A farm-equipment brand wants a six-rotor folding crop-spraying drone, made under contract and sold through its dealers. The users are growers and small spraying contractors with terraced, wet or scattered plots that a tractor can't enter. One person drives to the field in a small van, unfolds the machine by hand without tools, fills it, sprays, changes the battery and fills it again, many times a day. The machine must hold its height over the crop, and the pilot must see from afar which way it faces.

It works in sun, dust, light rain and spray drift, and is rinsed with a gentle hose. Everything wetted must stand common pesticides. Stubble must not reach the body when it lands.

It must take the brand's battery pack: 44.4 V, 14 Ah, 4.3 kg, body 127 × 58 × 250 mm with a 34 mm nose, grooves along both sides and leads at the front. It must also take DIN 51 canister caps and standard 110-015 flat fan nozzles.

| Target | Value |
|---|---|
| Yearly volume | 10,000 |
| Liquid | 10 L, 10 kg |
| Take-off mass | under 25 kg, the limit of its licence class |
| Hover with a full load | 10 min on one pack, at 3.1 kW |
| Full thrust | at least 2 times take-off weight |
| Span over turning propellers | at most 2.1 m |
| Folded | within a 700 mm circle, 650 mm high |
| Clearance under the body | at least 80 mm |
| Spraying out a full tank | within 10 min, at 3 bar |
| Hard landing | 10 g, no damage, arms stay locked |
| Factory cost without battery | at most 900 US dollars |

The designer's answer:

**Six rotors in a 700 mm circle**

The licence limit leaves 15 kg for machine and battery. I plan for 13.3 kg, so take-off is 23.3 kg, or 229 N, and each rotor hovers at 38 N. Twice the weight at the full 25 kg asks 82 N of each rotor. I size them for 88 N.

The span and the folded box settle the propeller together. I put the rotors 645 mm from the centre with 584 mm propellers. Neighbours are also 645 mm apart, so the tips pass at 61 mm. At the span limit, 650 mm propellers on a 724 mm radius would need about 10% less ideal power. But those 79 mm of arm must go into the folded height or, doubled, into the folded circle, and neither alone has that much room left.

The arms fold down. Folded sideways from the same hinges, 225 mm from the centre, their ends would lie on a circle of about 1.05 m. Folded up, the machine would stand about 830 mm high. Folded down, the arms hang outside the legs and the machine stands on the motor guards, 589 mm high. The propellers must fold too, since folded arms hang only about 235 mm apart. Each has two blades on pivots 24 mm from the rotor axis. They swing straight in flight, and for the road a foam keeper holds them along the tube.

**Rotor and arm**

Ideal hover power is 38^1.5 / √(2 × 1.225 × 0.268) = 290 W a rotor, 1.74 kW for six. The 3.1 kW allowed therefore asks 56% from battery to air, which is realistic. A bought 160 rpm/V outrunner drives each propeller directly. At 45 A it gives 0.06 × 45 = 2.7 N m against 2.6 N m at full thrust. Hover takes 2.6 × 38/88 = 1.1 N m, under its rated 1.5. Thrust puts 88 N along the shaft on the lower of its two 688 bearings, a small part of that bearing's static rating.

At 6,000 rpm I estimate a blade's pull at 1.7 kN. Its eye is 22 mm wide and 6 thick round a 9 mm brass eyelet: 1,700 / (13 × 6) = 22 MPa, and about 50 at the eyelet's edge. Carbon-filled nylon would be stiffer, but the cost target speaks for 30% glass-filled PA6, which bears about 100 MPa when damp. Fatigue and the sun's heat lower that, and must be worked out for the eyelet's edge before release; a spin test must then confirm it. The blades are gated at the root so that the fibres run along them.

The arm is a bought carbon tube, 25 mm with a 1.5 mm wall. Where it leaves its socket, 88 N × 365 mm over 614 mm³ is 52 MPa. The motor mount and its cap clamp the outer end.

**A hinge that thrust holds shut**

The hinge pin lies 13 mm under the tube's axis and a catch pin 22 mm over it. Full thrust turns the arm upward and presses its socket on the catch pin with 88 × 420 / 35 = 1.06 kN. The lock carries none of that, only the arm's weight and landings. At 10 g, about 0.57 kg at the arm's end gives 24 N m, or 690 N in the lock. Its leaf, 15 × 1.5 mm, lies on the line of pull, sees 31 MPa and is drawn shut. A thumb lifts its tab to fold the arm. A ramp that let go under a plain push would save that motion, but a hard landing is also a push.

Fork, socket and lock are moulded in glass-filled PA6. Machined aluminium forks would be stiffer, but at 60,000 a year each would cost far more machine time than a moulding. Fork and socket need slides in their moulds, and their pin and tube seats are bored afterwards so that they line up.

Each fork clamps on a 38 mm aluminium stub and takes a leg from below. The leg is an I-section with crossed ribs. Its foot has a C-shaped claw with a 23.4 mm mouth, into which the folded 25 mm tube snaps.

**Ten litres round a battery**

The pack on top of the hub would hide the satellite receiver from the sky and lift 4.3 kg by over 100 mm. I put it in a bay in the tank's top, near the centre, where it slides out at the front. The tank is a lens with notches for legs and folded arms, blown in HDPE with a 2.5 mm wall. Rotational moulding needs cheaper tools, but its long cycle suits hundreds a year. The filler neck, sump neck, pump seat and battery tray are moulded in HDPE and welded on, because the blow mould can't form them. Foam pads on six leg spurs and under six forks hold the tank and take up its scatter.

The sump cap carries strainer, agitator jet and height radar. It is keyed, so hoses don't twist when its union ring is turned. Two 015 nozzles pass 0.6 L/min each at 3 bar. The agitator's 1 mm throttle takes about 0.8, so the 3.5 L/min pump should have reserve. The nozzles hang under the two side rotors, whose wash drives the spray down. The O-rings and the filler cap's gasket are FKM.

**Current and cables**

Hover draws 3,100 / 44.4 = 70 A, and six motors at their peak would draw 270 A for seconds. The main plug is rated for 280 A peak, a thin margin, and if it failed in flight the machine would fall. The flight controller therefore caps the total at 245 A, and takes the cut from all six rotors alike so that it can still steer. Power rises with thrust to the power of 1.5, so twice the full 25 kg, 492 N, needs 270 × (492 / 528)^1.5 = 243 A. The cap, and the plug's heat under it, are to be tested before the first machine is sold. The speed controllers lie inside the aluminium stubs, which shield them from spray and carry off their heat. Under the motors they would add mass where the lock feels it most. Three phase wires cross each hinge through a plug and lie in waves in the tube, which gives the 25 mm that folding takes. Red and green ring lights sit on the side arms, and the 6 mm spray hoses run outside those tubes.

Hub plates are stamped from 2 mm aluminium. Dome and lower cover are moulded in ASA for the sun and close on foam seals.

**Building and mending it**

The distribution board goes on the lower plate first, then each stub with its controller. Top plate, flight controller, receivers, cover and dome follow. Forks are clamped on, and finished arms are plugged in and pinned. The tank comes up from below with pump and sump fitted, and the six legs close round it. An arm comes off once its lock is lifted, its pivot is out and its phase plug is pulled, and on the side arms the light's plug and the hose. The tank is slower: all six legs must come off.

**Against the brief**

- Volume: every moulded, stamped or blown piece has hard tooling suited to 10,000 a year.
- Liquid: about 11 L to the brim by estimate; to be tested by filling.
- Take-off mass: 23.3 kg on planned masses; to be weighed.
- Hover: 14 Ah at 70 A is 12 min, or 10.2 with 15% left; to be tested, with no slack.
- Thrust: 528 / 229 = 2.3 times, and 495 / 229 = 2.16 under the current cap; to be tested on a stand.
- Span: met, 1,874 mm.
- Folded: met, about 630 mm across with keepers on, 589 mm high.
- Clearance: met, 95 mm under the radar.
- Spraying out: 10 / 1.2 = 8.3 min; to be tested.
- 10 g landing: the lock's leaf holds by calculation, with 31 MPa against about 100 for damp PA6-GF30; the rest of the lock, legs, pads and the whole machine are to be drop-tested.
- Battery and nozzle fits: the pack's body fits, with 0.5 mm free on each side in the tray and 4.6 mm under the main socket. The grooves' sizes, and the undercut foot that the latch hooks over, are assumed; the brand must give them before the tray is tooled. The nozzles' G1/8 bodies match the stems' threads. The cap's fit is to be tried with bought caps.
- Holding height and showing its heading: radar and coloured lights serve them; to be tested in the field.
- Folding by hand: no tool is needed; the forces of lock and claw are to be tested, as is the wear of both, and of the battery's latch and plug, over many uses a day.
- Rain, rinsing and pesticides: to be tested. Hinges and motors are open to the weather and rely on draining.
- Cost: not costed; quotes must be added up against the 900 dollars before tools are ordered. Moulded hinges and blades, a blown tank, hand folding and bought motors serve it.

There is no stop button. The radio disarms the motors, and pulling the main plug isolates the machine. But nobody can reach that plug safely while the propellers turn, so the flight controller stops them itself when the link is lost on the ground, and starts them only on a two-stick command. It takes itself to be on the ground from the start until radar or barometer shows a climb, and again once it keeps its height on less than 15 A; even empty it hovers on 70 × (13.3 / 23.3)^1.5 = 30 A. No machine may be delivered until both are tested on it.

The battery sends no data, so the machine judges it by voltage and current. It reads the charge from the resting voltage when the pack is plugged in, and counts the current from there. With 15% left, or if the pack stays under 42 V, it calls the pilot down by radio and by blinking its lights. These limits are to be tested in flight.

design.py (build123d, millimetres) builds the pieces and their assembly, and ends with product, the parts list, where each made piece names the folder of its shop programs. Its other words: bodies: what moves as one, the first standing still; joins: how the copies of a body hold; joints: a tree, each at 0 in the pose drawn; stops: copies that meet at the end of a range; cables: drawn only; order: each copy with the way it comes from, and how far; show: about six seconds of the product at work; beside: lies by the product; limbs: a latch, tab or flap that bends as part of its piece; carries: the load of its use; yearly: how many are made in a year; spec: the ratings, loads, sizes and flows of such a product; drives: what moves each axis; tools: tool points with their payload; balances: it walks, flies, swims or balances. Part 1 of 4:

FILE: design.py
"""Six-rotor folding crop sprayer with a 10 L tank. The battery opening is the front, at -y."""

import functools
import math

from build123d import *


# Layout. Arms M1 to M6 run anticlockwise from the front left; odd rotors turn anticlockwise.
ARM_ANGLES = (240, 300, 0, 60, 120, 180)
SPRAY_ARMS = (2, 5)  # M3 and M6 carry the nozzles and the lights
PLAIN_ARMS = (0, 1, 3, 4)
ARM_Z = 365
ROTOR_R = 645
PIVOT_R, PIVOT_DROP, PIVOT_D = 225, 13, 6
FOLD = 91
DRAFT = 1
FINE_DRAFT = 0.6
LEAD_IN, PILOT_LEAD_IN = 0.8, 0.4
CLEAR = {3: 3.4, 4: 4.5}
COARSE = {3: 0.5, 4: 0.7}
M3_SINK = 6.8  # ISO 10642
G18, G18_PITCH, G18_CORE = 9.73, 0.907, 8.8  # ISO 228 G1/8
G14, G14_PITCH, G14_CORE = 13.16, 1.337, 11.8  # ISO 228 G1/4

# Hub: heights are measured from the arms' axis
STUB_D, STUB_WALL, STUB_IN, STUB_OUT = 38, 1.5, 56, 203
STUB_FLAT, STUB_FLAT_END, STUB_LAND, STUB_BEVEL = 18, 92.5, 13, 24  # the bevel lays the power plug open to fingers from above
TOP_SCREWS, BOTTOM_SCREWS = (77, 86), (62, 86)
FLUTES, FLUTE_D, FLUTE_DEPTH, FLUTE_FROM, FLUTE_TO = (-41, -14, 14, 41), 3, 0.5, 106, 150  # degrees from the top
DIMPLE_ROWS, DIMPLES = (-63, 63), range(110, 147, 9)
ESC_FROM, ESC_SIZE, ESC_SCREWS, ESC_BOSS, ESC_SPOT, ESC_PAD = 100, (66, 23, 15), (110, 156), 6, 6, 0.85
PLATE_R, PLATE_T, PLATE_BORE, PLATE_FLAT, CLINCH_HOLE = 92, 2, 34, 83, 4.2
SIGNAL_HOLE_R, LINK_WAY, LINK_GROMMET_HOLE = 47, (68, 210), 18
POST_ANGLES = (30, 150, 270)
BOARD_POST_R, BOARD_POST_H, DECK_POST_R, DECK_POST_H = 47, 10, 61, 40
POWER_BOARD_R, BOARD_T, XT60_MOUTH, XT60_PINS, LIGHT_SOCKET = 53, 1.6, 52, (36.6, 3.6), (49, 13.5)
TAIL_SOCKETS = (-6, 6)  # sideways from the power board's rear: the sensors' socket and the pump's
MAIN_PAD_ANGLE, MAIN_PAD_PITCH, MAIN_PAD_OFF = 35, 14, 5.5
DOME_R, DOME_WALL = 100, 2.4
SEAL_T, SEAM = 3.2, 2.2  # a foam seal, free and squeezed
DOME_ANGLES, DOME_SCREW_Z, DOME_SINK = (90, 210, 330), 12, 0.4  # the dome is screwed on from the side, between the arms
DOME_BLOCK, DOME_BLOCK_R, DOME_BLOCK_SCREW_R = (14, 8, 10), 95.5, 85.5
BLOCK_THREADS = ([(DOME_BLOCK_SCREW_R - DOME_BLOCK_R, 0, z) for z in (0, -DOME_BLOCK[2])], [(x, 0, DOME_SCREW_Z - STUB_FLAT) for x in (0, -7.5)])
COVER_DEPTH, COVER_WALL, COVER_FOOT_R, COVER_CORNER = 26, 2, 97, 10
COVER_SEAT, COVER_SCREW_R, COVER_VENT = 3 - COVER_DEPTH, 76, (-35, -50)
LEAD_HOLE, GROMMET_HOLE, GROMMET_SKIN = 30, 12, 0.8
TAIL_ANGLES, TAIL_Z, TAIL_HOLE, TAIL_WALL, TAIL_PLUG_L = (79, 90, 101), -9.8, 10.2, 2.4, 44.5  # M8 sockets of radar, flow meter and pump
MAIN_LEAD_D, MAIN_LEAD_BEND, MAIN_LEAD_Z = 6.3, 21, -COVER_DEPTH - 7
MAIN_SOCKET_AT, MAIN_SOCKET_SCREWS, MAIN_SOCKET_SEAT = (33, -66), ((-9, 8), (9, 8)), 6
CASE_R, CASE_WALL, CASE_BOARD_Z, CASE_H, CASE_SCREW_R, CASE_PAD = 38, 2, 5, 15, 22, 3
CASE_SCREW_ANGLES = (90, 210, 330)
CONTROL_BOARD_R, LID_H, CASE_PAD_RING = 35.5, CASE_H - CASE_BOARD_Z - BOARD_T, (50, 68)
DECK_T, DECK_R, AERIAL_SCREW_R = 1.5, 30, 20

# Hinge: x from the pivot outward, z from the tube's axis
FORK_D, FORK_MOUTH, FORK_SEAT, FORK_WALL = 46, -67, -19.5, 4
FORK_BORE = STUB_D + 0.05
FORK_GAP, FORK_HALF, FORK_FRONT, CHEEK_RIB, FORK_WINDOW = 18, 24.5, 12, 2.2, 29
FORK_LUGS, LUG_Y, LUG_SEAT = (-60, -35), 26, 4.5
CHEEK = [(-19.5, -27), (-13, -30), (-9, -37), (-1, -35), (1, -25), (9, -15), (4, 0), (3, 25), (-4, 29.5), (-19.5, 25)]
CHEEK_HOLE = (-3.4, -26)
CATCH, CATCH_D = (-3, 22), 4
PIN_HALF, CLIP_GROOVE, CLIP_T = 25, 3.2, 0.6
PHASE_PLUG_Z, LIGHT_LEAD, LIGHT_LEAD_D = 3, (9.5, -4.5), 3.4
PHASE_D, PHASE_FACE, PHASE_GRIP, LIGHT_PLUG_D, LIGHT_PLUG_FACE, LIGHT_PLUG_GRIP = 13, 8, 9, 6, 4, 6  # faces and grips, from the stub's seal outward
STUB_SEAL_D, STUB_SEAL_T, STUB_SEAL_HOLES = STUB_D - 0.4, 3, ((PHASE_D - 0.8, (0, PHASE_PLUG_Z)), (LIGHT_PLUG_D - 0.6, LIGHT_LEAD))
LEG_X, POCKET_TOP, POCKET_MOUTH, LEG_BOLT_Z = -27.5, -22.5, -45, -35
TENON, TENON_LAND, TENON_PLAY, TENON_FLANGE, POCKET_WALL, LEG_NUT_X = (19, 20), 2.5, 0.2, 4.8, 4.5, -2
LEG_SCREW_X = LEG_X + TENON[0] / 2 + POCKET_WALL
SOCKET_D, SOCKET_BACK, SOCKET_END, SOCKET_SEAT, SOCKET_HALF, SOCKET_EAR, SOCKET_HEAD = 32, -12, 55, 3.5, 17.8, 4.2, 3.2
SOCKET_SIDE = [(-5.5, 28.5, 1.5), (-7.8, 0), (-7.5, -21, 7), (5, -21, 5), (12, -28.4, 3), (17.5, -26.5, 2.5), (18, -19, 3), (34, -6), (45, -6), (45, 15), (9, 28.5, 3)]
SOCKET_WEB, GUSSET_HALF, GUSSET_END, SHOULDER = 6.5, 16.9, 34, (11, 22)
KEEL_SCREWS, KEEL_Z, KEEL_HALF = (23, 47), -21, 4.6
TUBE_PIN_X, TUBE_PIN_SEAT = 43, 20.5
HOLDER_W, HOLDER_T, HOLDER_EYE, HOOK_T, BARB, BARB_PLAY, HOLDER_LIFT = 15, 1.5, 6.4, 4.4, 2.6, 0.1, 6.8
HOLDER_TAB, HOLDER_NOSE, HOLDER_KNEE, HOLDER_ROOT, HOLDER_X, HOLDER_BEND, HOLDER_END = (-12, 32), -9.6, 3.5, 21.5, 25, 28.5, 34.5
HOLDER_Z, HOLDER_SEAT, HOLDER_HEEL, HOLDER_PIN = CATCH[1] + CATCH_D / 2, 20, 16.4, (3, 22)
HOLDER_PIN_Z = HOLDER_HEEL + HOLDER_EYE / 2
TUBE_D, TUBE_WALL, TUBE_L = 25, 1.5, 440
TUBE_FROM = PIVOT_R + SOCKET_SEAT
BAND_R, BAND_L, TIE_R, HOSE_TIED = 281, 14, 382, 3.3
HOSE_SIDE = TUBE_D / 2 + HOSE_TIED

# Arm's end: x from the rotor's axis, z from the tube's axis
MOUNT_L, MOUNT_W, MOUNT_WALL, MOUNT_SPLIT, DECK_Z, MOTOR_Z = 52, 37, 2.5, 0.5, 13.5, 17
MOUNT_SCREWS, MOUNT_RIBS, MOUNT_BOSS, CAP_SEAT, CAP_DEPTH = (17, 18.5), (-17, 0, 17), 9, -5.5, 19
MOUNT_WIRE_HOLE, SLEEVE_D = 16, 6  # steel sleeves take the motor screws' preload off the nylon deck
GUARD_R, GUARD_WALL, GUARD_SPAN, GUARD_LOW, GUARD_HIGH, SPOKES = 53, 2.6, 98, 10, 24, (-88, -30, 30, 88)
MOTOR_D, MOTOR_H, MOTOR_PCD, PROP_PCD, MOTOR_SHAFT = 68, 35, 32, 23, 8
STATOR_D, STATOR_H, SLOTS, POLES = 62, 15, 24, 28
PROP_D, PROP_PITCH, BLADE_PIVOT = 584, 224, 24
PROP_HUB_T, PROP_END_R, PROP_SEAT, LINK_T = 6, 7, 3, 3.5
ROOT_R, ROOT_T, BUSH_D, WAVE_GAP, WASHER_T = 11, 6, 6, 0.7, 0.8  # a light wave washer under the blade, a nylon washer over it
BLADE_WASHER, EYELET = (6.4, 14), (BUSH_D + 0.1, 9)  # a knurled eyelet is moulded into the blade, and turns on the bush
BUSH_L = WAVE_GAP + ROOT_T + WASHER_T  # the screw clamps link, bush and hub solid
HUB_Z = MOTOR_Z + MOTOR_H
BLADE_Z = HUB_Z + PROP_HUB_T + WAVE_GAP + ROOT_T / 2
LINK_Z = HUB_Z + PROP_HUB_T + BUSH_L
BLADE_L = PROP_D / 2 - BLADE_PIVOT
# Blade stations: distance from the pivot, chord, sweep of the mid-chord, share of the full pitch angle, thickness
BLADE_ROWS = [(2, 19, 0, 0, 5.5), (10, 19.5, 0, 0.03, 5.5), (18, 22.5, 0, 0.2, 5.4), (30, 32, 0, 0.48, 4.9), (46, 43, 0, 0.75, 4.4), (68, 48, 0, 0.93, 4.1), (100, 46.5, 0, 1, 3.8),
              (140, 41, 0, 1, 3.3), (180, 35, 0, 1, 2.8), (215, 29, 0, 1, 2.3), (240, 23.5, 0, 1, 1.9), (255, 19, -0.5, 1, 1.6), (263, 14, -1.5, 1, 1.4), (BLADE_L, 6, -3.5, 1, 1.2)]
BLADE_LAND, BLADE_CONE, BLADE_SWING = 0.8, 1, 135  # a blade folds until it meets the hub or the link
BLADE_STOW, KEEPER_STATION, KEEPER_T, KEEPER_SLIT, KEEPER_HEAD, KEEPER_CLIP = 92, 10, 15, 2, (34, 11), 25  # the keeper takes the folded blades at that row
AEROFOIL = {0: 0, 0.15: 0.27, 0.35: 0.65, 0.55: 0.94, 0.7: 1, 0.85: 0.8, 0.95: 0.4, 1: 0}  # share of the chord from the trailing edge: share of the thickness
LINK_SLOT, LINK_SLOT_X, LINK_HOLE = (9, 5), 10.5, 6
STEM_L, STEM_D, STEM_FLANGE, STEM_PORT_Z, STEM_PORT_X, STEM_SCREW = 33, 16, 3.6, -16, -12, 17
STEM_FLANGE_R, STEM_THREAD_L = 12, 8
LIGHT_X, LIGHT_R, LIGHT_HALF, LIGHT_WALL, LIGHT_BOARD_R, LIGHT_BOARD_T = -39, 20, 12.5, 1.5, 18.6, 1
LIGHT_BOARD_BORE, LIGHT_WIRE_R, LIGHT_WIRE_HOLE = TUBE_D + 0.4, 15, 586

# Leg: radius from the hub's axis and height over the floor
LEG_TOP = ARM_Z + POCKET_MOUTH
LEG_OUT, LEG_IN, LEG_KNEE = (218, 207.5), (203, 183), 205
LEG_HALF, LEG_FLANGE, LEG_WEB, LEG_RIB = (7.5, 10), (2.2, 3.8), 2, 1.6  # half width and flange, at the foot and at the top
LEG_BAYS = (11, 33, 56, 79, 104, 131, 160, 190, 222, 254, 285, 316)
SPUR_TIP, SPUR_Z = 159, 212
PAD_FREE, PAD_T, TOP_PAD_R = 4, 2.6, 162  # the tank lies between foam pads, free and squeezed
FOOT_HEEL, FOOT_TIP, FOOT_HALF, FOOT_SOLE, FOOT_H = 194, 239.5, 15, 3, 12
FOOT_PAD, FOOT_PAD_R, FOOT_CORE = (20, 8), 206.5, (215.5, 10.7)
JAW_T, JAW_ROOT, JAW_SLIT, JAW_MOUTH, JAW_LEAD_IN, JAW_OPEN = 2.4, 40, 1.5, 23.4, 25, 4.2
CLAW_R = PIVOT_R + PIVOT_DROP / math.sin(math.radians(FOLD)) + (ARM_Z - PIVOT_DROP) / math.tan(math.radians(FOLD))

# Tank: radius, height and corner radius of its turned outline
TANK_TOP = ARM_Z - FORK_D / 2 - PAD_T
TANK_OUTLINE = [(0, 334, 0), (102, 334, 40), (124, TANK_TOP, 40), (186, TANK_TOP, 70), (240, 303, 24), (200, 252, 150), (135, 211, 150), (62, 193, 80), (0, 193, 0)]
TANK_WALL, TANK_EDGE, TANK_FRONT, TANK_BOTTOM, TANK_PARTING = 2.5, 5.5, -180, 193, 302
NOTCH_APEX, NOTCH_R = 162, 14  # 1.8 clear of legs and forks
BLOW_NECK, BLOW_END = 15, 233  # the blow pin's neck at the rear, shut by a welded plug
BAY_HALF, BAY_BACK, BAY_FLOOR, BAY_CORNER, BAY_EDGE = 69.5, 84, 260, 3, 4.5
DRAIN_R, DRAIN_Z, DRAIN_END = 9, 251, -100
PUMP_BAY_HALF, PUMP_BAY_FRONT, PUMP_BAY_Z, PUMP_BAY_DRAFT = 44, 114, 270, 10
FILLER_ANGLE, FILLER_LEAN, FILLER_AT, FILLER_FACE, FILLER_HOLE = 150, 33, (190, 350), 66, 49
FILLER_THREAD, FILLER_TURNS, FILLER_NECK_H, FILLER_CAP_D, FILLER_CAP_H = 54, 2, 36, 62, 24  # a DIN 51 canister neck
FILLER_GASKET = (43, FILLER_THREAD)
SUMP_HOLE, SUMP_THREAD, SUMP_STARTS, SUMP_NECK_H, SUMP_RING_D, SUMP_RING_H = 86, 92, 2, 22, 99, 22
NECK_PITCH, NECK_FLANGE, GASKET, CAP_FLOOR = 5, 3, 1.7, 3
RIDGE_H, RIDGE_LOADED, RIDGE_CREST, RIDGE_BACK, RIDGE_FROM, RIDGE_PLAY = 2, 0.35, 1.5, 1.15, 3, 0.3  # the buttress thread: depth, widths of flanks and crest
FILLER_RIDGE_Z = FILLER_NECK_H - RIDGE_FROM - RIDGE_CREST - FILLER_TURNS * NECK_PITCH
SUMP_LEAD = SUMP_STARTS * NECK_PITCH
SUMP_RIDGE_Z = SUMP_NECK_H - RIDGE_FROM - RIDGE_CREST - SUMP_LEAD + 1
LUG_SPAN, LUG_ANGLES, RING_LIP = 50, (20, 110), 40.8  # two lugs on each start of the union ring
SPIGOT_D, SPIGOT_WALL, SPIGOT_H, SUMP_CORD, GLAND, SUMP_KEY = 80, 2.3, 9, 2.5, (2.05, 3), (6, 5)
SUMP_CAP_Z = TANK_BOTTOM - SUMP_NECK_H - CAP_FLOOR
OUTLET, RETURN, PORT_DROP, FILTER_TURN = (-30, 0), (0, 30), 11, 10
PORT_CORD, PORT_GROOVE = 1.5, (2.05, 1.1)  # an O-ring in the face of each wet fitting's collar
RADAR_POST, RADAR_BOSS, RADAR_POST_H, RADAR_SIZE, RADAR_SCREWS, RADAR_SEAT, RADAR_PLATE_T = 19, 19, 36, (78, 72, 16), (28, 23.5), 5, 2
RADAR_Z = SUMP_CAP_Z - RADAR_BOSS - RADAR_POST_H - RADAR_PLATE_T
PUMP_Y, PUMP_SEAT_H, PUMP_SCREWS, PUMP_AXIS, PUMP_DEPTH, PUMP_IN, PUMP_OUT = 165, 13, (29, 20), -23.5, 45, (-12, -37), (11, -17)
PUMP_Z = PUMP_BAY_Z - PUMP_SEAT_H
BRANCH_DROP, BRANCH_L, RETURN_DROP, METER_L, TEE_RISE, TEE_HALF = 23, 16, 42, 24, 14, 22
ELBOW_KNEE, ELBOW_LEG, ELBOW_TURN = 11, 18, 45
BATTERY_SIZE, BATTERY_FRONT, TRAY_T, TRAY_PLAY, TRAY_H = (127, 250, 58), TANK_FRONT, 2.4, 0.5, 12
TRAY_LIPS, TRAY_LIP_L, TRAY_LIP_Z, TRAY_FLARE, WELD_RIB = (48, 105, 162, 219), 44, 6.4, (3.4, 20), (54, 3, 1)
LATCH_L, LATCH_W, LATCH_T, LATCH_HEAD, LATCH_TAB, LATCH_BARB, LATCH_UNDERCUT, LATCH_DIP = 42, 14, 3, 44, 22, 3.5, 12, 5.7
LATCH_TOP, LATCH_SCREWS, LATCH_END, LATCH_BOSS, LATCH_SINK = TRAY_T - 0.2, (52, 64), 70, 8, 0.5  # the heads lie sunk, clear of the sliding pack

UP, DOWN = (Align.CENTER, Align.CENTER, Align.MIN), (Align.CENTER, Align.CENTER, Align.MAX)
CUT = Mode.SUBTRACT


def polar(r, angle, z=0):
    return (r * math.cos(math.radians(angle)), r * math.sin(math.radians(angle)), z)


def corners(x, y):
    return [(x, y), (-x, y), (-x, -y), (x, -y)]


def shape(points, plane=Plane.XY, radius=0):
    """A closed outline on a plane. A point's third number is its own corner radius."""
    turn = sum(a[0] * b[1] - b[0] * a[1] for a, b in zip(points, [*points[1:], points[0]]))
    with BuildSketch(plane) as sketch:
        Polygon(*[p[:2] for p in (points if turn > 0 else points[::-1])], align=None)
        for p in points:
            if r := (p[2] if len(p) > 2 else radius):
                fillet(sketch.vertices().sort_by_distance((p[0], p[1], 0))[0], r)
    return sketch.sketch


def block(x0, x1, y0, y1, plane=Plane.XY, radius=0):
    return shape([(x0, y0), (x1, y0), (x1, y1), (x0, y1)], plane, radius)


def both_sides(half, plane=Plane.XY):
    """An outline from the half that lies over its axis of symmetry."""
    return shape([*half, *[(u, -v, *more) for u, v, *more in half[::-1] if v]], plane)


def rod(d, start, end, end_d=None):
    """A cylinder, or a cone to end_d, from one point to another."""
    way = Vector(end) - Vector(start)
    plane = Plane(start, z_dir=way)
    return Solid.make_cone(d / 2, end_d / 2, way.length, plane) if end_d else Solid.make_cylinder(d / 2, way.length, plane)


def insert_hole(mouth, depth):
    """A cored hole for an M3 heat-set insert, which enters from below."""
    return rod(4.02, mouth, Vector(mouth) + (0, 0, depth), 4.02 - 2 * lean(depth, FINE_DRAFT - 0.05))


def lean(depth, angle=DRAFT):
    """What a drafted face loses over a depth."""
    return depth * math.tan(math.radians(angle))


def level(z):
    return Plane.XY.offset(z)


def across(x):
    """The plane square to the arm at x, with y and z as its axes."""
    return Plane.YZ.offset(x)


def side(y):
    """The plane along the arm at y, with x and z as its axes."""
    return Plane.XZ.offset(-y)


# ---------------------------------------------------------------- hub


def stub_room():
    """The void of the stub's extrusion: a land above for screws, a wider one below as the controller's heat seat."""
    with BuildSketch(across(0)) as room:
        Circle(STUB_D / 2 - STUB_WALL)
        with Locations((0, STUB_LAND + 5)):
            RectangleRounded(12, 10, 1, mode=CUT)
        with Locations((0, -STUB_LAND - 5)):
            RectangleRounded(14, 10, 1, mode=CUT)
    return room.sketch


def make_stub():
    with BuildPart() as stub:
        add(rod(STUB_D, (STUB_IN, 0, 0), (STUB_OUT, 0, 0)))
        extrude(stub_room(), STUB_OUT, mode=CUT)
        split(bisect_by=Plane((STUB_IN, 0, -STUB_D / 2), z_dir=(1, 0, -lean(1, STUB_BEVEL))))
        for way, screws in ((1, TOP_SCREWS), (-1, BOTTOM_SCREWS)):
            extrude(block(0, STUB_FLAT_END, -10, 10, level(way * STUB_FLAT)), 3 * way, mode=CUT)  # seats of the hub plates
            add([rod(4, (x, 0, way * 10), (x, 0, way * 20)) for x in screws], mode=CUT)
        for angle in FLUTES:
            ends = [(x, *flute_centre(angle)) for x in (FLUTE_FROM, FLUTE_TO)]
            add(rod(FLUTE_D, *ends), mode=CUT)
            with Locations(*ends):
                Sphere(FLUTE_D / 2, rotation=(0, 90, 0), mode=CUT)
        with Locations(*[(x, *flute_centre(angle)) for angle in DIMPLE_ROWS for x in DIMPLES]):
            Sphere(FLUTE_D / 2, mode=CUT)
        for x in ESC_SCREWS:
            add([rod(CLEAR[3], (x, 0, -10), (x, 0, -20)), rod(ESC_SPOT, (x, 0, -STUB_FLAT), (x, 0, -20))], mode=CUT)
        add(rod(4, (PIVOT_R + LEG_X, 0, -10), (PIVOT_R + LEG_X, 0, -20)), mode=CUT)  # the fork's lock screw
    return stub.part


def flute_centre(angle):
    """y and z of the middle of a round flute or dimple."""
    return polar((STUB_D + FLUTE_D) / 2 - FLUTE_DEPTH, 90 - angle)[:2]


def signal_ways():
    return [polar(SIGNAL_HOLE_R, a) for a in ARM_ANGLES]


def plate_holes():
    """Round holes of the bottom plate, as diameter and place."""
    return ([(PLATE_BORE, (0, 0))] + [(CLEAR[4], polar(r, a)[:2]) for a in ARM_ANGLES for r in BOTTOM_SCREWS]
            + [(d, polar(r, a)[:2]) for a in POST_ANGLES for d, r in ((CLEAR[3], BOARD_POST_R), (CLINCH_HOLE, COVER_SCREW_R))])


def top_plate_holes():
    return ([(PLATE_BORE, (0, 0)), (LINK_GROMMET_HOLE, polar(*LINK_WAY)[:2])] + [(CLEAR[4], polar(r, a)[:2]) for a in ARM_ANGLES for r in TOP_SCREWS] + [(GROMMET_HOLE, at[:2]) for at in signal_ways()]
            + [(CLEAR[3], polar(r, a)[:2]) for r, angles in ((DECK_POST_R, POST_ANGLES), (DOME_BLOCK_SCREW_R, DOME_ANGLES)) for a in angles])


def pierced_plate(holes, flat):
    with BuildPart() as plate:
        with BuildSketch():
            Circle(PLATE_R)
            split(bisect_by=side(flat))
            for d, at in holes:
                with Locations(at):
                    Circle(d / 2, mode=CUT)
        extrude(amount=PLATE_T)
    return plate.part


def make_hub_plate():
    """The flat at its rear lets the cover's three sockets pass."""
    return pierced_plate(plate_holes(), PLATE_FLAT)


def make_top_plate():
    return pierced_plate(top_plate_holes(), DOME_R)


def ball(r):
    """The upper half of a sphere, with its seam between two arms."""
    return Solid.make_sphere(r, Plane.XY.rotated((0, 0, 90)), angle1=0)


def stub_ways(d):
    return [rod(d, polar(70, a), polar(120, a)) for a in ARM_ANGLES]


def dome_screw_place(angle):
    """The head of one of the dome's screws; z points outward."""
    return Plane(polar(math.sqrt(DOME_R ** 2 - DOME_SCREW_Z ** 2) - DOME_SINK, angle, DOME_SCREW_Z), z_dir=polar(1, angle))


def dome_moulding():
    with BuildPart() as room:
        add(ball(DOME_R - DOME_WALL))
        for a in DOME_ANGLES:  # pads that bear on the blocks
            extrude(block(DOME_BLOCK_R + 0.05 + lean(STUB_FLAT, FINE_DRAFT), DOME_R, -6, 6, Plane.XY.rotated((0, 0, a))), 25, taper=-FINE_DRAFT, mode=CUT)
    with BuildPart() as dome:
        add(ball(DOME_R))
        add(room.part, mode=CUT)
        split(bisect_by=level(SEAM))
        add(stub_ways(STUB_D + 2 * SEAM), mode=CUT)
    return dome.part


def make_dome():
    with BuildPart() as dome:
        add(dome_moulding())
        with Locations(*[dome_screw_place(a).offset(1) for a in DOME_ANGLES]):
            CounterSinkHole(CLEAR[3] / 2, M3_SINK / 2 + 1, 7, 90)  # the screws set the seals' squeeze
    return dome.part


def make_hub_seal():
    """Follows a rim and arches over each stub. The dome's and the cover's lie back to back, and so shut all round the stubs."""
    with BuildPart() as seal:
        Cylinder(DOME_R + 1, SEAL_T, align=UP)
        add(stub_ways(STUB_D + 2 * SEAL_T))
        add(stub_ways(STUB_D), mode=CUT)
        add(ball(DOME_R - 0.3), mode=Mode.INTERSECT)
        Cylinder(DOME_R - 7, 60, mode=CUT)
        for a in DOME_ANGLES:  # lets the dome's blocks pass
            extrude(block(0, DOME_BLOCK_R + 0.5, -6, 6, Plane.XY.rotated((0, 0, a))), SEAL_T, taper=DRAFT, mode=CUT)
    return seal.part


def bowl(inset):
    return shape([(0, 0), (DOME_R - inset, 0), (COVER_FOOT_R - inset * 0.9, inset - COVER_DEPTH, COVER_CORNER - inset), (0, inset - COVER_DEPTH)], Plane.XZ.rotated((0, 0, 90 + 17)))


def tail_place(angle):
    """On a flat of the cover's rear wall, square to it: x is level, z points outward."""
    slope = (DOME_R - COVER_FOOT_R) / COVER_DEPTH
    return Plane(polar(DOME_R + slope * TAIL_Z + 0.1, angle, TAIL_Z), x_dir=polar(1, angle + 90), z_dir=polar(1, angle, -slope))


def cover_screws(z):
    return [polar(COVER_SCREW_R, a, z) for a in POST_ANGLES]


def main_socket_screws(z):
    return [(MAIN_SOCKET_AT[0] + x, MAIN_SOCKET_AT[1] + y, z) for x, y in MAIN_SOCKET_SCREWS]


def cover_room():
    """The inside of the lower cover, less its bosses and the flats for the sockets' flanges."""
    with BuildPart() as room:
        revolve(bowl(COVER_WALL), Axis.Z)
        with Locations(*cover_screws(-COVER_DEPTH)):
            Cone(5.5, 5.2, COVER_DEPTH - STUB_FLAT - PLATE_T, align=UP, mode=CUT)
        with Locations(*main_socket_screws(-COVER_DEPTH)):
            Cone(4, 3.8, COVER_DEPTH - STUB_FLAT - PLATE_T - 0.3, align=UP, mode=CUT)
        for a in TAIL_ANGLES:
            extrude(block(-7.2, 7.2, -12, 12, tail_place(a).offset(-TAIL_WALL)), 3, mode=CUT)
    return room.part


def cover_moulding():
    with BuildPart() as cover:
        revolve(bowl(0), Axis.Z)
        for a in TAIL_ANGLES:
            extrude(block(-7.2, 7.2, -7.2, 10, tail_place(a)), -1)
        add(cover_room(), mode=CUT)
        split(bisect_by=level(-SEAM), keep=Keep.BOTTOM)
        add(stub_ways(STUB_D + 2 * SEAM), mode=CUT)
        with Locations(*cover_screws(-COVER_DEPTH)):
            Cylinder(CLEAR[3] / 2, 20, mode=CUT)
            Cone(3.3, 3.2, COVER_DEPTH + COVER_SEAT, align=UP, mode=CUT)
        with Locations((0, 0, -COVER_DEPTH)):
            Cylinder(LEAD_HOLE / 2, 10, mode=CUT)
        with Locations((*COVER_VENT, -COVER_DEPTH)):
            Cylinder(CLEAR[3] / 2, 10, mode=CUT)
        add([insert_hole(at, 4.7) for at in main_socket_screws(-COVER_DEPTH)], mode=CUT)
    return cover.part


def make_lower_cover():
    with BuildPart() as cover:
        add(cover_moulding())
        with Locations(*[tail_place(a) for a in TAIL_ANGLES]):
            Cylinder(TAIL_HOLE / 2, 8, mode=CUT)
    return cover.part


def main_leads():
    """Between the two holes where the battery's leads are soldered in."""
    return Rot(0, 0, MAIN_PAD_ANGLE) * Pos(0, MAIN_PAD_OFF)


def main_pads():
    return [tuple((main_leads() * Pos(way * MAIN_PAD_PITCH / 2, 0)).position)[:2] for way in (-1, 1)]


def make_power_board():
    with BuildPart() as board:
        with BuildSketch():
            Circle(POWER_BOARD_R)
            with Locations(*[polar(BOARD_POST_R, a) for a in POST_ANGLES]):
                Circle(1.6, mode=CUT)
            with Locations(*main_pads()):
                Circle(2.2, mode=CUT)
            with PolarLocations(XT60_PINS[0], 6):
                with Locations((0, XT60_PINS[1]), (0, -XT60_PINS[1])):
                    Circle(1.35, mode=CUT)
        extrude(amount=BOARD_T)
    return board.part


def make_control_board():
    with BuildPart() as board:
        with BuildSketch():
            Circle(CONTROL_BOARD_R)
            with Locations(*[polar(CASE_SCREW_R, a) for a in CASE_SCREW_ANGLES]):
                Circle(1.35, mode=CUT)
        extrude(amount=BOARD_T)
    return board.part


def make_controller_tray():
    rim = CASE_BOARD_Z + BOARD_T
    with BuildPart() as tray:
        Cone(CASE_R - lean(rim), CASE_R, rim, align=UP)
        add(rod(2 * (CASE_R - CASE_WALL - lean(rim)), (0, 0, CASE_WALL), (0, 0, rim), 2 * (CASE_R - CASE_WALL)), mode=CUT)
        with Locations(*[polar(CASE_SCREW_R, a, 1) for a in CASE_SCREW_ANGLES]):
            Cone(2.7, 2.5, CASE_BOARD_Z - 1, align=UP)
            Cylinder(0.85, 20, mode=CUT)
    return tray.part


def make_controller_lid():
    """Stands on the tray's rim and presses the board down; a notch for each plug."""
    with BuildPart() as lid:
        Cone(CASE_R, CASE_R - lean(LID_H), LID_H, align=UP)
        fillet(lid.edges().sort_by(Axis.Z)[-1], 1.5)
        Cone(CASE_R - CASE_WALL, CASE_R - CASE_WALL - lean(LID_H), LID_H - CASE_WALL, align=UP, mode=CUT)
        for a in range(0, 360, 30):
            if a not in (90, 150, 270):
                half = 6.4 if a == LINK_WAY[1] else 5.2
                extrude(block(CASE_R - 5, CASE_R + 2, -half, half, Plane.XY.rotated((0, 0, a))), 5, taper=2, mode=CUT)
        for a in CASE_SCREW_ANGLES:
            add(rod(7.4, polar(CASE_SCREW_R, a), polar(CASE_SCREW_R, a, LID_H - 1), 7.8))
            add([rod(2.5, polar(CASE_SCREW_R, a, -1), polar(CASE_SCREW_R, a, 5)), rod(4.6, polar(CASE_SCREW_R, a, 3), polar(CASE_SCREW_R, a, LID_H), 4.9)], mode=CUT)
    return lid.part


def make_damping_pad():
    with BuildPart() as pad:
        Cylinder(CASE_PAD_RING[1] / 2, CASE_PAD, align=UP)
        Cylinder(CASE_PAD_RING[0] / 2, CASE_PAD, align=UP, mode=CUT)
    return pad.part


def deck_outline():
    """Three arms with round ends; x, y and corner radius."""
    points = []
    for a in POST_ANGLES:
        turn = Rot(0, 0, a)
        points += [(*tuple((turn * Pos(DECK_POST_R + 6, y)).position)[:2], 4) for y in (-6, 6)] + [(*polar(DECK_R, a + 60)[:2], 30)]
    return points


def deck_holes():
    return [(CLEAR[3], polar(r, a)[:2]) for a in POST_ANGLES for r in (DECK_POST_R, AERIAL_SCREW_R)]


def make_aerial_deck():
    with BuildPart() as deck:
        extrude(shape(deck_outline()), DECK_T)
        for d, at in deck_holes():
            with Locations(at):
                Cylinder(d / 2, 10, mode=CUT)
    return deck.part


def make_thermal_pad():
    with BuildPart() as pad:
        extrude(block(ESC_SCREWS[0] - 7, ESC_SCREWS[1] + 7, -6.5, 6.5, radius=1), 1)
        with Locations(*[(x, 0) for x in ESC_SCREWS]):
            Cylinder(ESC_BOSS / 2 + 0.1, 5, mode=CUT)
    return pad.part


def seal_disc(holes):
    """Shuts the stub's outer end and grips what passes. The fork squeezes it from 3 to 2.5."""
    with BuildPart() as seal:
        Cylinder(STUB_SEAL_D / 2, STUB_SEAL_T, align=UP)
        for d, at in holes:
            with Locations(at):
                Cylinder(d / 2, 10, mode=CUT)
    return seal.part


def make_stub_seal():
    return seal_disc(STUB_SEAL_HOLES[:1])


def make_side_stub_seal():
    """On the two side arms, with a hole for the light's socket."""
    return seal_disc(STUB_SEAL_HOLES)


# ---------------------------------------------------------------- hinge and leg


def tenon_section(z, play=0.0, grow=0.0):
    """The tenon, or with play its pocket. The two front corners are lands without play: the leg's screw draws them into the pocket's V."""
    x, y = (size / 2 + play + grow for size in TENON)
    front, back = TENON_LAND + 2 * play + 0.6 * grow, TENON_LAND + 0.6 * grow
    return both_sides([(LEG_X + u, v) for u, v in ((x + 0.08, 0), (x, y - front), (x - front, y), (back - x, y), (-x, y - back), (-x - 0.08, 0))], level(z))


def fork_gap():
    """The room between the cheeks, under the bridge that ties them."""
    front, back = FORK_FRONT, FORK_SEAT + FORK_WALL
    with BuildPart() as gap:
        extrude(block(-FORK_GAP - lean(front, FINE_DRAFT), FORK_GAP + lean(front, FINE_DRAFT), -50, 23, across(front)), back - front, taper=FINE_DRAFT)
        extrude(block(-FORK_GAP - lean(front, FINE_DRAFT), FORK_GAP + lean(front, FINE_DRAFT), 10, 35, across(front)), -11 - front, taper=FINE_DRAFT)
    return gap.part


def fork_pocket():
    with BuildPart() as pocket:
        extrude(tenon_section(POCKET_MOUTH, TENON_PLAY), POCKET_TOP + 3.5 - POCKET_MOUTH, taper=FINE_DRAFT)
        loft([tenon_section(POCKET_MOUTH, TENON_PLAY, LEAD_IN), tenon_section(POCKET_MOUTH + 1.5 * LEAD_IN, TENON_PLAY, -LEAD_IN / 2)], ruled=True)
        add([rod(FORK_D - 1.6, (FORK_MOUTH, 0, 0), (0, 0, 0)), rod(8.4, (LEG_X, 0, POCKET_TOP), (LEG_X, 0, 0), 9)], mode=CUT)  # the barrel's wall, and the lock screw's seat
        add(rod(CLEAR[4], (LEG_X, 0, POCKET_TOP - 1), (LEG_X, 0, POCKET_TOP + 1.5)))
    return pocket.part


def pocket_outline():
    """Its rear corners run parallel to the tank's notch."""
    x, y = (size / 2 + POCKET_WALL for size in TENON)
    corner = TENON[1] / 2
    return both_sides([(LEG_X + u, v) for u, v in ((x, 0), (x - 0.1, y - 5), (x - 5, y), (POCKET_WALL * math.sqrt(3) - x, y), (-x, corner), (-x - 0.12, 0))], level(POCKET_MOUTH))


def fork_core():
    """The cored bore, which leaves stock for boring, and the cable window behind it."""
    deep = FORK_SEAT - FORK_MOUTH
    return rod(FORK_BORE - 0.15, (FORK_MOUTH, 0, 0), (FORK_SEAT, 0, 0), FORK_BORE - 0.15 - 2 * lean(deep, 0.5)).fuse(
        rod(FORK_WINDOW, (FORK_SEAT - 1, 0, 0), (FORK_SEAT + FORK_WALL, 0, 0), FORK_WINDOW - 0.3), rod(FORK_BORE + 2 * LEAD_IN, (FORK_MOUTH, 0, 0), (FORK_MOUTH + 2 * LEAD_IN, 0, 0), FORK_BORE - 2 * LEAD_IN))


@functools.cache
def fork_moulding():
    with BuildPart() as fork:
        for x in FORK_LUGS:  # clamp lugs, with a channel for the screw's head and one that traps the nut
            for way in (1, -1):
                extrude(block(x - 5, x + 5, -9.5, 9.5, side(way * 17), 1.5), 13, dir=(0, way, 0), taper=DRAFT)
                for z in (1, -1):
                    extrude(block(x - 3, x + 3, z * LUG_SEAT, z * 12, side(way * 30.5)), 12, dir=(0, -way, 0), taper=FINE_DRAFT, mode=CUT)
        add(rod(FORK_D, (FORK_MOUTH, 0, 0), (FORK_SEAT + FORK_WALL, 0, 0)))
        extrude(shape(CHEEK, Plane.XZ, 4), FORK_HALF, both=True, taper=FINE_DRAFT)
        for way in (1, -1):
            with BuildSketch(side(way * FORK_HALF)) as recess:
                add(offset(shape(CHEEK, radius=4), -CHEEK_RIB, mode=Mode.PRIVATE))
                with Locations((-6.5, 0)):
                    Rectangle(CHEEK_RIB, 100, mode=CUT)
            extrude(recess.sketch, 3, dir=(0, -way, 0), mode=CUT)
        add([rod(13, (0, -PIN_HALF, -PIVOT_DROP), (0, PIN_HALF, -PIVOT_DROP)), rod(8, (CATCH[0], -PIN_HALF, CATCH[1]), (CATCH[0], PIN_HALF, CATCH[1]))])
        add(fork_gap(), mode=CUT)
        extrude(pocket_outline(), -14.6 - POCKET_MOUTH)
        extrude(block(FORK_SEAT + FORK_WALL, 0, 1 - FORK_GAP, FORK_GAP - 1, level(POCKET_TOP - 3)), 12, mode=CUT)
        add([fork_core(), fork_pocket()], mode=CUT)
        for way in (1, -1):  # slits, each ending in a round relief
            extrude(block(FORK_MOUTH - 2, FORK_LUGS[1] + 9, -1.1, 1.1, side(way * 31)), 15, dir=(0, -way, 0), taper=FINE_DRAFT, mode=CUT)
            add(rod(4.2, (FORK_LUGS[1] + 9, way * 31, 0), (FORK_LUGS[1] + 9, way * 16, 0), 3.8), mode=CUT)
        for d, (x, z) in ((PIVOT_D - 1, (0, -PIVOT_DROP)), (CATCH_D - 1, CATCH)):  # cored, then reamed in line
            add(rod(d, (x, -30, z), (x, 30, z)), mode=CUT)
        add([rod(2.6, (CHEEK_HOLE[0], way * FORK_HALF, CHEEK_HOLE[1]), (CHEEK_HOLE[0], way * (FORK_GAP - 1), CHEEK_HOLE[1]), 2.4) for way in (1, -1)], mode=CUT)
    return fork.part


def make_fork():
    with BuildPart() as fork:
        add(fork_moulding())
        add(rod(FORK_BORE, (FORK_MOUTH, 0, 0), (FORK_SEAT, 0, 0)), mode=CUT)
        add([rod(CLEAR[3], (x, y, -12), (x, y, 12)) for x in FORK_LUGS for y in (LUG_Y, -LUG_Y)], mode=CUT)
        add(rod(CLEAR[4], (LEG_X, 0, POCKET_TOP), (LEG_X, 0, -15)), mode=CUT)
        add([rod(4.2, (LEG_SCREW_X, 0, LEG_BOLT_Z), (FORK_MOUTH, 0, LEG_BOLT_Z)), rod(9, (LEG_SCREW_X, 0, LEG_BOLT_Z), (LEG_SCREW_X - 2.5, 0, LEG_BOLT_Z), 4)], mode=CUT)  # ISO 10642 M4
        add([rod(PIVOT_D + 0.02, (0, -30, -PIVOT_DROP), (0, 30, -PIVOT_DROP)), rod(CATCH_D, (CATCH[0], -30, CATCH[1]), (CATCH[0], 30, CATCH[1]))], mode=CUT)
    return fork.part


def socket_mouth():
    """What lies open toward the fork: the room between the ears, the claws' throat and the cable window."""
    x, z, r, back = *CATCH, CATCH_D / 2, SOCKET_BACK
    inner = SOCKET_HALF - SOCKET_EAR
    with BuildPart() as mouth:
        extrude(block(-inner, inner, -30, 16, across(back)), SOCKET_SEAT - SOCKET_HEAD - back, taper=FINE_DRAFT)
        extrude(block(-inner, inner, -30, -8.3, across(back)), SOCKET_SEAT - back, taper=FINE_DRAFT)
        with BuildSketch(Plane.XZ):
            add(shape([(x, z + r), (back, z + r + 0.2), (back, z - r - 3.2), (x, z - r)]))
            with Locations(CATCH):
                Circle(r)
        extrude(amount=25, both=True)
        extrude(block(-10, 10, -5.5, 10.5, across(-2), 6), SOCKET_SEAT + 2, taper=DRAFT)
    return mouth.part


def socket_core():
    return rod(TUBE_D - 0.05, (SOCKET_END, 0, 0), (SOCKET_SEAT, 0, 0), TUBE_D - 0.05 - 2 * lean(SOCKET_END - SOCKET_SEAT, 0.5)).fuse(
        rod(TUBE_D + 2 * LEAD_IN, (SOCKET_END, 0, 0), (SOCKET_END - 2 * LEAD_IN, 0, 0), TUBE_D - 2 * LEAD_IN))


@functools.cache
def socket_moulding():
    """A gusset and a cross web tie each ear to the barrel: at full thrust an ear pulls with 500 N."""
    slot, inner = HOLDER_W / 2 + 0.2, SOCKET_HALF - SOCKET_EAR
    with BuildPart() as socket:
        ear = [(-9, SOCKET_HALF), (2, SOCKET_HALF), (SOCKET_WEB - 1.5, GUSSET_HALF)]
        extrude(both_sides([*ear, (SOCKET_WEB + 1, GUSSET_HALF), (SOCKET_WEB + 1, SOCKET_HALF - SOCKET_HEAD), (SOCKET_SEAT, SOCKET_HALF - SOCKET_HEAD)]), 30, taper=FINE_DRAFT)  # head plate and ears
        extrude(both_sides([*ear, (SHOULDER[1], GUSSET_HALF), (GUSSET_END, SOCKET_D / 2 - 0.6), (GUSSET_END, inner - 1.5), (SHOULDER[1], inner - 0.2), (SOCKET_WEB, inner - 0.2, 2.5)]), -30, taper=FINE_DRAFT)
        for way in (1, -1):  # ribs from the claws down to the pin screw; they run straight beside the holder before they close
            extrude(shape([(1, way * slot), (HOLDER_BEND, way * slot), (41, way * 1.5), (41, way * 5), (HOLDER_BEND + 0.7, way * (slot + 3.4)), (1, way * (slot + 3.4))], level(8)), 22, taper=FINE_DRAFT)
        extrude(shape(SOCKET_SIDE, Plane.XZ), 25, both=True, mode=Mode.INTERSECT)
        extrude(both_sides([(SHOULDER[0], SHOULDER[1], 1), (SHOULDER[0] + 5, SHOULDER[1], 3), (SHOULDER[1], GUSSET_HALF - 1)]), -3, taper=DRAFT)
        extrude(block(-12, SOCKET_SEAT + 1, -slot, slot, level(HOLDER_SEAT)), 10, taper=-FINE_DRAFT, mode=CUT)
        extrude(block(-12, CATCH[0] + CATCH_D / 2, -slot, slot, level(10)), HOLDER_SEAT - 10, mode=CUT)
        add(rod(SOCKET_D, (SOCKET_SEAT - 1, 0, 0), (SOCKET_END, 0, 0)))
        add(rod(9.4, (TUBE_PIN_X, 0, 13), (TUBE_PIN_X, 0, TUBE_PIN_SEAT), 9))
        extrude(block(HOLDER_END - 3, HOLDER_END + 0.5, -3.5, 3.5, level(14)), HOLDER_HEEL - 14, taper=DRAFT)  # the holder's heel bears here
        with BuildPart():  # keel
            half, low, (first, last) = KEEL_HALF + lean(-13 - KEEL_Z, FINE_DRAFT) - 0.02, KEEL_Z - 4.6, KEEL_SCREWS
            extrude(block(0, 60, -half, half, level(-13)), -15, taper=FINE_DRAFT)
            extrude(shape([(first - 8, -13), (first - 5, low, 4), (first + 4, low, 4), (first + 10, KEEL_Z + 1, 4), (last - 9, KEEL_Z + 1, 4), (last - 4, low, 4), (last + 5, low, 4), (last + 7, -13)], Plane.XZ), 10, both=True, mode=Mode.INTERSECT)
        extrude(block(KEEL_SCREWS[0] - 10, SOCKET_END + 2, -1.1, 1.1, level(-27)), 16, taper=FINE_DRAFT, mode=CUT)  # slit
        add([socket_mouth(), socket_core()], mode=CUT)
        add(rod(2.8, (TUBE_PIN_X, 0, 30), (TUBE_PIN_X, 0, 14)), mode=CUT)
    return socket.part


def holder_pin_hole():
    return rod(HOLDER_PIN[0], (HOLDER_X, -15, HOLDER_PIN_Z), (HOLDER_X, 15, HOLDER_PIN_Z))


def make_socket():
    with BuildPart() as socket:
        add(socket_moulding())
        add(rod(TUBE_D + 0.05, (SOCKET_SEAT, 0, 0), (SOCKET_END, 0, 0)), mode=CUT)
        add(rod(PIVOT_D + 0.1, (0, -30, -PIVOT_DROP), (0, 30, -PIVOT_DROP)), mode=CUT)
        add([rod(CLEAR[3], (x, -8, KEEL_Z), (x, 8, KEEL_Z)) for x in KEEL_SCREWS], mode=CUT)
        add([rod(4, (TUBE_PIN_X, 0, 30), (TUBE_PIN_X, 0, 5)), holder_pin_hole()], mode=CUT)
    return socket.part


def holder_line(x, up=0.0):
    """A point on the line of pull, from the catch pin to the holder's eye, or over it."""
    return (x, CATCH[1] + (HOLDER_PIN_Z - CATCH[1]) * (x - CATCH[0]) / (HOLDER_X - CATCH[0]) + up)

def make_holder():
    """The arm's lock: a hook whose square barb drops behind the catch pin, past the pin's middle. A thumb under its tab frees it with 5 to 10 N.

    Its leaf lies on the line of pull, so that a load draws it shut: a 10 g landing, 24 N m, is 690 N and 31 MPa in the leaf.
    """
    face, low, top, half = CATCH[0] - CATCH_D / 2 - BARB_PLAY, HOLDER_Z - BARB, HOLDER_Z + HOOK_T, HOLDER_T / 2
    throat, eye, (tab_x, tab_z) = CATCH[0] + CATCH_D / 2 + 0.3, HOLDER_EYE / 2, HOLDER_TAB
    with BuildPart() as holder:
        extrude(shape([(tab_x, tab_z - 1.2, 0.5), (HOLDER_NOSE, top - 0.2, 2), (HOLDER_NOSE, HOLDER_Z - 0.7, 0.6), (face - 0.8, low), (face, low), (face, HOLDER_Z, 1.4), (throat, HOLDER_Z, 1.8),
                       (*holder_line(throat, -half), 0.8), (*holder_line(HOLDER_X - eye, -half), 1), (HOLDER_X - eye, HOLDER_HEEL, 1.5), (HOLDER_END, HOLDER_HEEL), (HOLDER_END, HOLDER_HEEL + 2.4),
                       (HOLDER_X + 1.5, HOLDER_PIN_Z + eye, 3), (HOLDER_X - eye + 0.6, HOLDER_PIN_Z + eye, 1), (*holder_line(HOLDER_X - eye, half), 1), (*holder_line(HOLDER_KNEE, half), 1.5),
                       (HOLDER_KNEE - 0.5, top, 4), (face - 1.5, top, 3), (tab_x + 1.4, tab_z, 0.5)], Plane.XZ), HOLDER_W / 2, both=True, taper=FINE_DRAFT)
        for way in (1, -1):  # the heel narrows between the ribs
            extrude(shape([(HOLDER_BEND - 1.5, way * (HOLDER_W / 2 + 0.5)), (HOLDER_END + 1, way * 3.8), (HOLDER_END + 1, way * 9)]), 30, mode=CUT)
        add(holder_pin_hole(), mode=CUT)
    return holder.part


def leg_edges(z):
    """Inner and outer radius of the leg at a height."""
    return (LEG_IN[0] + (LEG_IN[1] - LEG_IN[0]) * min(z / LEG_KNEE, 1), LEG_OUT[0] + (LEG_OUT[1] - LEG_OUT[0]) * z / LEG_TOP)


def spur_place(r):
    """Height of the spur's face: a pad's thickness under the tank's cone."""
    (r0, z0, _), (r1, z1, _) = TANK_OUTLINE[6], TANK_OUTLINE[5]
    slope = (z1 - z0) / (r1 - r0)
    return z0 + slope * (r - r0) - PAD_T * math.hypot(1, slope)


def claw(r, angle):
    """A point beside the folded arm's tube, level with the foot's top; the angle runs from the claw's floor toward its mouth."""
    x, y, _ = polar(r, angle)
    return (CLAW_R + lean(FOOT_H, FOLD - 90) - x, y)


def foot_room():
    """The claw, whose jaws close past the tube's middle and let it go at 20 N; the slits that free them; the rubber foot's recess; and two holes that core the heel out."""
    lip = claw(TUBE_D / 2, 180 - math.degrees(math.asin(JAW_MOUTH / TUBE_D)))
    slit = TUBE_D / 2 + JAW_T + JAW_SLIT / 2
    with BuildPart() as room:
        add(rod(TUBE_D, (*claw(0, 0), FOOT_H), (*claw(0, 0), FOOT_SOLE), TUBE_D + 2 * lean(FOOT_H - FOOT_SOLE, FOLD - 90)))
        extrude(both_sides([(lip[0] + way, lip[1] + lean(way, JAW_LEAD_IN)) for way in (-2, 5)], level(FOOT_SOLE)), FOOT_H - FOOT_SOLE, taper=FINE_DRAFT)
        for way in (1, -1):
            with BuildSketch(level(FOOT_SOLE)):
                SlotArc(Edge.make_three_point_arc(*[claw(slit, way * (JAW_ROOT + a)) for a in (2, 12, 22)]), JAW_SLIT)
            extrude(amount=FOOT_H - FOOT_SOLE, dir=(0, 0, 1), taper=FINE_DRAFT)
        add(rod(FOOT_PAD[0] + 0.6, (FOOT_PAD_R, 0, FOOT_SOLE), (FOOT_PAD_R, 0, FOOT_PAD[1]), FOOT_PAD[0] + 0.3))
        add([rod(3.2, (FOOT_CORE[0], y, FOOT_SOLE), (FOOT_CORE[0], y, FOOT_H - 2.5), 3) for y in (FOOT_CORE[1], -FOOT_CORE[1])])
    return room.part


def foot_plan():
    jaw, heel_end = TUBE_D / 2 + JAW_T + 0.1, claw(9.7, 0)[0]
    with BuildSketch() as plan:
        add(both_sides([(FOOT_HEEL, 0), (FOOT_HEEL + 0.5, 9, 6), (FOOT_HEEL + 9, FOOT_HALF - 1, 8), (heel_end, FOOT_HALF), (heel_end + 0.3, 0)]))
        with Locations(claw(0, 0)):
            Circle(jaw)
        add(both_sides([claw(jaw, 90), (FOOT_TIP, jaw - 0.3), (FOOT_TIP + 0.2, 0)]))
        split(bisect_by=across(FOOT_TIP + 0.2), keep=Keep.BOTTOM)
    return plan.sketch


@functools.cache
def leg_moulding():
    middle, tenon_top, bolt = PIVOT_R + LEG_X, ARM_Z + POCKET_TOP - 3, ARM_Z + LEG_BOLT_Z
    with BuildPart() as leg:
        extrude(shape([(leg_edges(8)[0], 8), (leg_edges(8)[1], 8), (LEG_OUT[1], LEG_TOP), (LEG_IN[1], LEG_TOP), (LEG_IN[1], spur_place(LEG_IN[1])), (SPUR_TIP, spur_place(SPUR_TIP)),
                       (SPUR_TIP, SPUR_Z), (LEG_IN[1] - 1, SPUR_Z, 6), (LEG_IN[1], LEG_KNEE)], Plane.XZ), LEG_HALF[1] + 1, both=True, taper=FINE_DRAFT)
        for low, high in zip(LEG_BAYS, LEG_BAYS[1:]):  # each bay: four pockets that leave a cross of ribs
            below, above = (LEG_FLANGE[0] + (LEG_FLANGE[1] - LEG_FLANGE[0]) * z / LEG_TOP - LEG_RIB / 2 for z in (low, high))
            bay = [(leg_edges(low)[0] + below, low), (leg_edges(low)[1] - below, low), (leg_edges(high)[1] - above, high), (leg_edges(high)[0] + above, high)]
            centre = (sum(p[0] for p in bay) / 4, (low + high) / 2)
            for way in (1, -1):
                with BuildSketch(side(way * (LEG_HALF[1] + 0.5))) as pockets:
                    for a, b in zip(bay, [*bay[1:], bay[0]]):
                        add(offset(shape([a, b, centre]), -LEG_RIB / 2 + 0.1, kind=Kind.INTERSECTION, mode=Mode.PRIVATE))
                extrude(pockets.sketch, LEG_HALF[1] + 0.5 - LEG_WEB / 2, dir=(0, -way, 0), taper=FINE_DRAFT, mode=CUT)
        for way in (1, -1):
            extrude(shape([(SPUR_TIP + 2.2, SPUR_Z + 2.2), (LEG_IN[1], SPUR_Z + 2.2), (LEG_IN[1], spur_place(LEG_IN[1]) - 3), (SPUR_TIP + 2.2, spur_place(SPUR_TIP + 2.2) - 3)], side(way * 11)),
                    11 - LEG_WEB / 2, dir=(0, -way, 0), taper=FINE_DRAFT, mode=CUT)
        extrude(shape([(-LEG_HALF[0], 0), (LEG_HALF[0], 0), (LEG_HALF[1], LEG_KNEE), (LEG_HALF[1], LEG_TOP), (-LEG_HALF[1], LEG_TOP), (-LEG_HALF[1], LEG_KNEE)], across(150)), 100, mode=Mode.INTERSECT)
        with BuildPart(mode=Mode.PRIVATE) as tenon:
            extrude(tenon_section(POCKET_MOUTH), tenon_top - LEG_TOP, taper=FINE_DRAFT)
            extrude(tenon_section(POCKET_MOUTH), -1)
        with Locations((PIVOT_R, 0, ARM_Z)):
            add(tenon.part)
        inner = TENON[0] / 2 - TENON_FLANGE
        for way in (1, -1):  # the tenon is cored out round a slot for the nut
            face = side(way * 10.5)
            for front, back, half in ((LEG_NUT_X + 0.1, LEG_NUT_X - 3.6, 3.65), (inner, LEG_NUT_X + POCKET_WALL, 3.4)):
                extrude(block(middle + back, middle + front, bolt - half, bolt + half, face), 10.5, dir=(0, -way, 0), taper=FINE_DRAFT, mode=CUT)
            for low, high in ((LEG_TOP - 1.5, bolt - 5.5), (bolt + 5.5, tenon_top - 2)):
                extrude(block(middle - inner, middle + inner, low, high, face), 9, dir=(0, -way, 0), taper=FINE_DRAFT, mode=CUT)
        with BuildPart(mode=Mode.PRIVATE) as foot:
            extrude(shape([(FOOT_HEEL - 1, 0), (FOOT_TIP + 1, 0), (FOOT_TIP + 1, FOOT_H - 4), (CLAW_R - 14, FOOT_H - 0.5), (FOOT_HEEL + 6, FOOT_H), (FOOT_HEEL - 1, FOOT_H - 2)], Plane.XZ), FOOT_HALF + 1, both=True, taper=DRAFT)
            extrude(foot_plan(), FOOT_H, mode=Mode.INTERSECT)
        add(foot.part)
        split(bisect_by=level(FOOT_SOLE))
        add(foot_room(), mode=CUT)
    return leg.part


def make_leg():
    with BuildPart() as leg:
        add(leg_moulding())
        add(rod(CLEAR[4], (PIVOT_R + LEG_X + 12, 0, ARM_Z + LEG_BOLT_Z), (PIVOT_R + LEG_X - 12, 0, ARM_Z + LEG_BOLT_Z)), mode=CUT)
    return leg.part


def make_tank_pad():
    """Firm closed-cell EPDM: the pads under and over the tank take up the blow moulding's scatter."""
    with BuildPart() as pad:
        extrude(block(-9, 9, -8, 8, radius=2), PAD_FREE)
    return pad.part


# ---------------------------------------------------------------- arm's end


def mount_plan(z):
    with BuildSketch(level(z)) as plan:
        RectangleRounded(MOUNT_L, MOUNT_W, 3)
        with Locations(*corners(*MOUNT_SCREWS)):
            Circle(MOUNT_BOSS / 2)
    return plan.sketch


def mount_bays():
    """The rooms between the saddle ribs, from and to along the tube."""
    walls = (-MOUNT_L / 2 + MOUNT_WALL / 2, *MOUNT_RIBS, MOUNT_L / 2 - MOUNT_WALL / 2)
    return [(a + MOUNT_WALL / 2, b - MOUNT_WALL / 2) for a, b in zip(walls, walls[1:])]


def tube_way():
    end = TUBE_FROM + TUBE_L - ROTOR_R
    return [rod(TUBE_D, (-40, 0, 0), (end, 0, 0)), rod(MOUNT_WIRE_HOLE, (0, 0, 0), (MOUNT_L / 2 + 1, 0, 0))]


@functools.cache
def make_motor_mount():
    inner = MOUNT_W / 2 - MOUNT_WALL
    with BuildPart() as mount:
        with BuildSketch(Plane.XZ.rotated((0, 0, -GUARD_SPAN))):  # guard
            add(shape([(GUARD_R - 0.3, GUARD_LOW), (GUARD_R, DECK_Z), (GUARD_R - 0.3, GUARD_HIGH, 0.8), (GUARD_R - GUARD_WALL + 0.3, GUARD_HIGH, 0.8), (GUARD_R - GUARD_WALL, DECK_Z), (GUARD_R - GUARD_WALL + 0.3, GUARD_LOW)]))
        revolve(revolution_arc=2 * GUARD_SPAN)
        for way in (1, -1):  # its ends slope down
            extrude(shape([(-10, DECK_Z), (1, GUARD_HIGH + 2), (-10, GUARD_HIGH + 2)], side(way * 45)), 10, dir=(0, way, 0), mode=CUT)
        for a in SPOKES:
            turn = Plane.XY.rotated((0, 0, a))
            extrude(shape([(17, -6), (GUARD_R - 1.5, -3), (GUARD_R - 1.5, 3), (17, 6)], turn.offset(DECK_Z)), 2.5, taper=DRAFT)
            add(spoke_rib().rotate(Axis.Z, a))
        for way, high in ((1, 7), (-1, 3)):  # the nose that the folded machine stands on
            extrude(shape([(GUARD_R - 1.5, -7), (GUARD_R + 3, -2.5), (GUARD_R + 3, 2.5), (GUARD_R - 1.5, 7)], level(DECK_Z)), way * high, taper=3)
        extrude(mount_plan(DECK_Z), MOTOR_Z - DECK_Z, taper=DRAFT)
        extrude(mount_plan(DECK_Z), MOUNT_SPLIT - DECK_Z, taper=DRAFT)
        for a, b in mount_bays():
            extrude(block(a, b, -inner, inner, level(MOUNT_SPLIT)), DECK_Z - MOUNT_SPLIT, taper=FINE_DRAFT, mode=CUT)
        for x, y in corners(*MOUNT_SCREWS):
            add(rod(MOUNT_BOSS - 1, (x, y, MOUNT_SPLIT), (x, y, DECK_Z), MOUNT_BOSS - 0.6))
            add(insert_hole((x, y, MOUNT_SPLIT), DECK_Z - MOUNT_SPLIT), mode=CUT)
        add(tube_way(), mode=CUT)
        add(rod(3.8, (0, 0, DECK_Z), (0, 0, TUBE_D / 2 - 2.5), 3.6))  # peg that clocks the tube
        with PolarLocations(MOTOR_PCD / 2, 4, 45):
            with Locations((0, 0, DECK_Z)):
                Cylinder(SLEEVE_D / 2, 5, align=UP, mode=CUT)
                Cone(4.2, 4, 10, align=DOWN, mode=CUT)
    return mount.part


def spoke_rib():
    with BuildPart() as rib:
        extrude(block(16.5, GUARD_R - 1.5, -1.5, 1.5, level(DECK_Z)), -12, taper=DRAFT)
        extrude(shape([(15, 2), (26, 2), (GUARD_R, GUARD_LOW + 1), (GUARD_R, DECK_Z), (15, DECK_Z)], Plane.XZ), 3, both=True, mode=Mode.INTERSECT)
    return rib.part


def cap_section(inset):
    return shape([(-30, 0), (30, 0), (30, -8 + inset), (MOUNT_W / 2, -10.5 + inset * 1.2), (8 - inset * 0.4, inset - CAP_DEPTH), (-8 + inset * 0.4, inset - CAP_DEPTH), (-MOUNT_W / 2, -10.5 + inset * 1.2), (-30, -8 + inset)], across(-40))
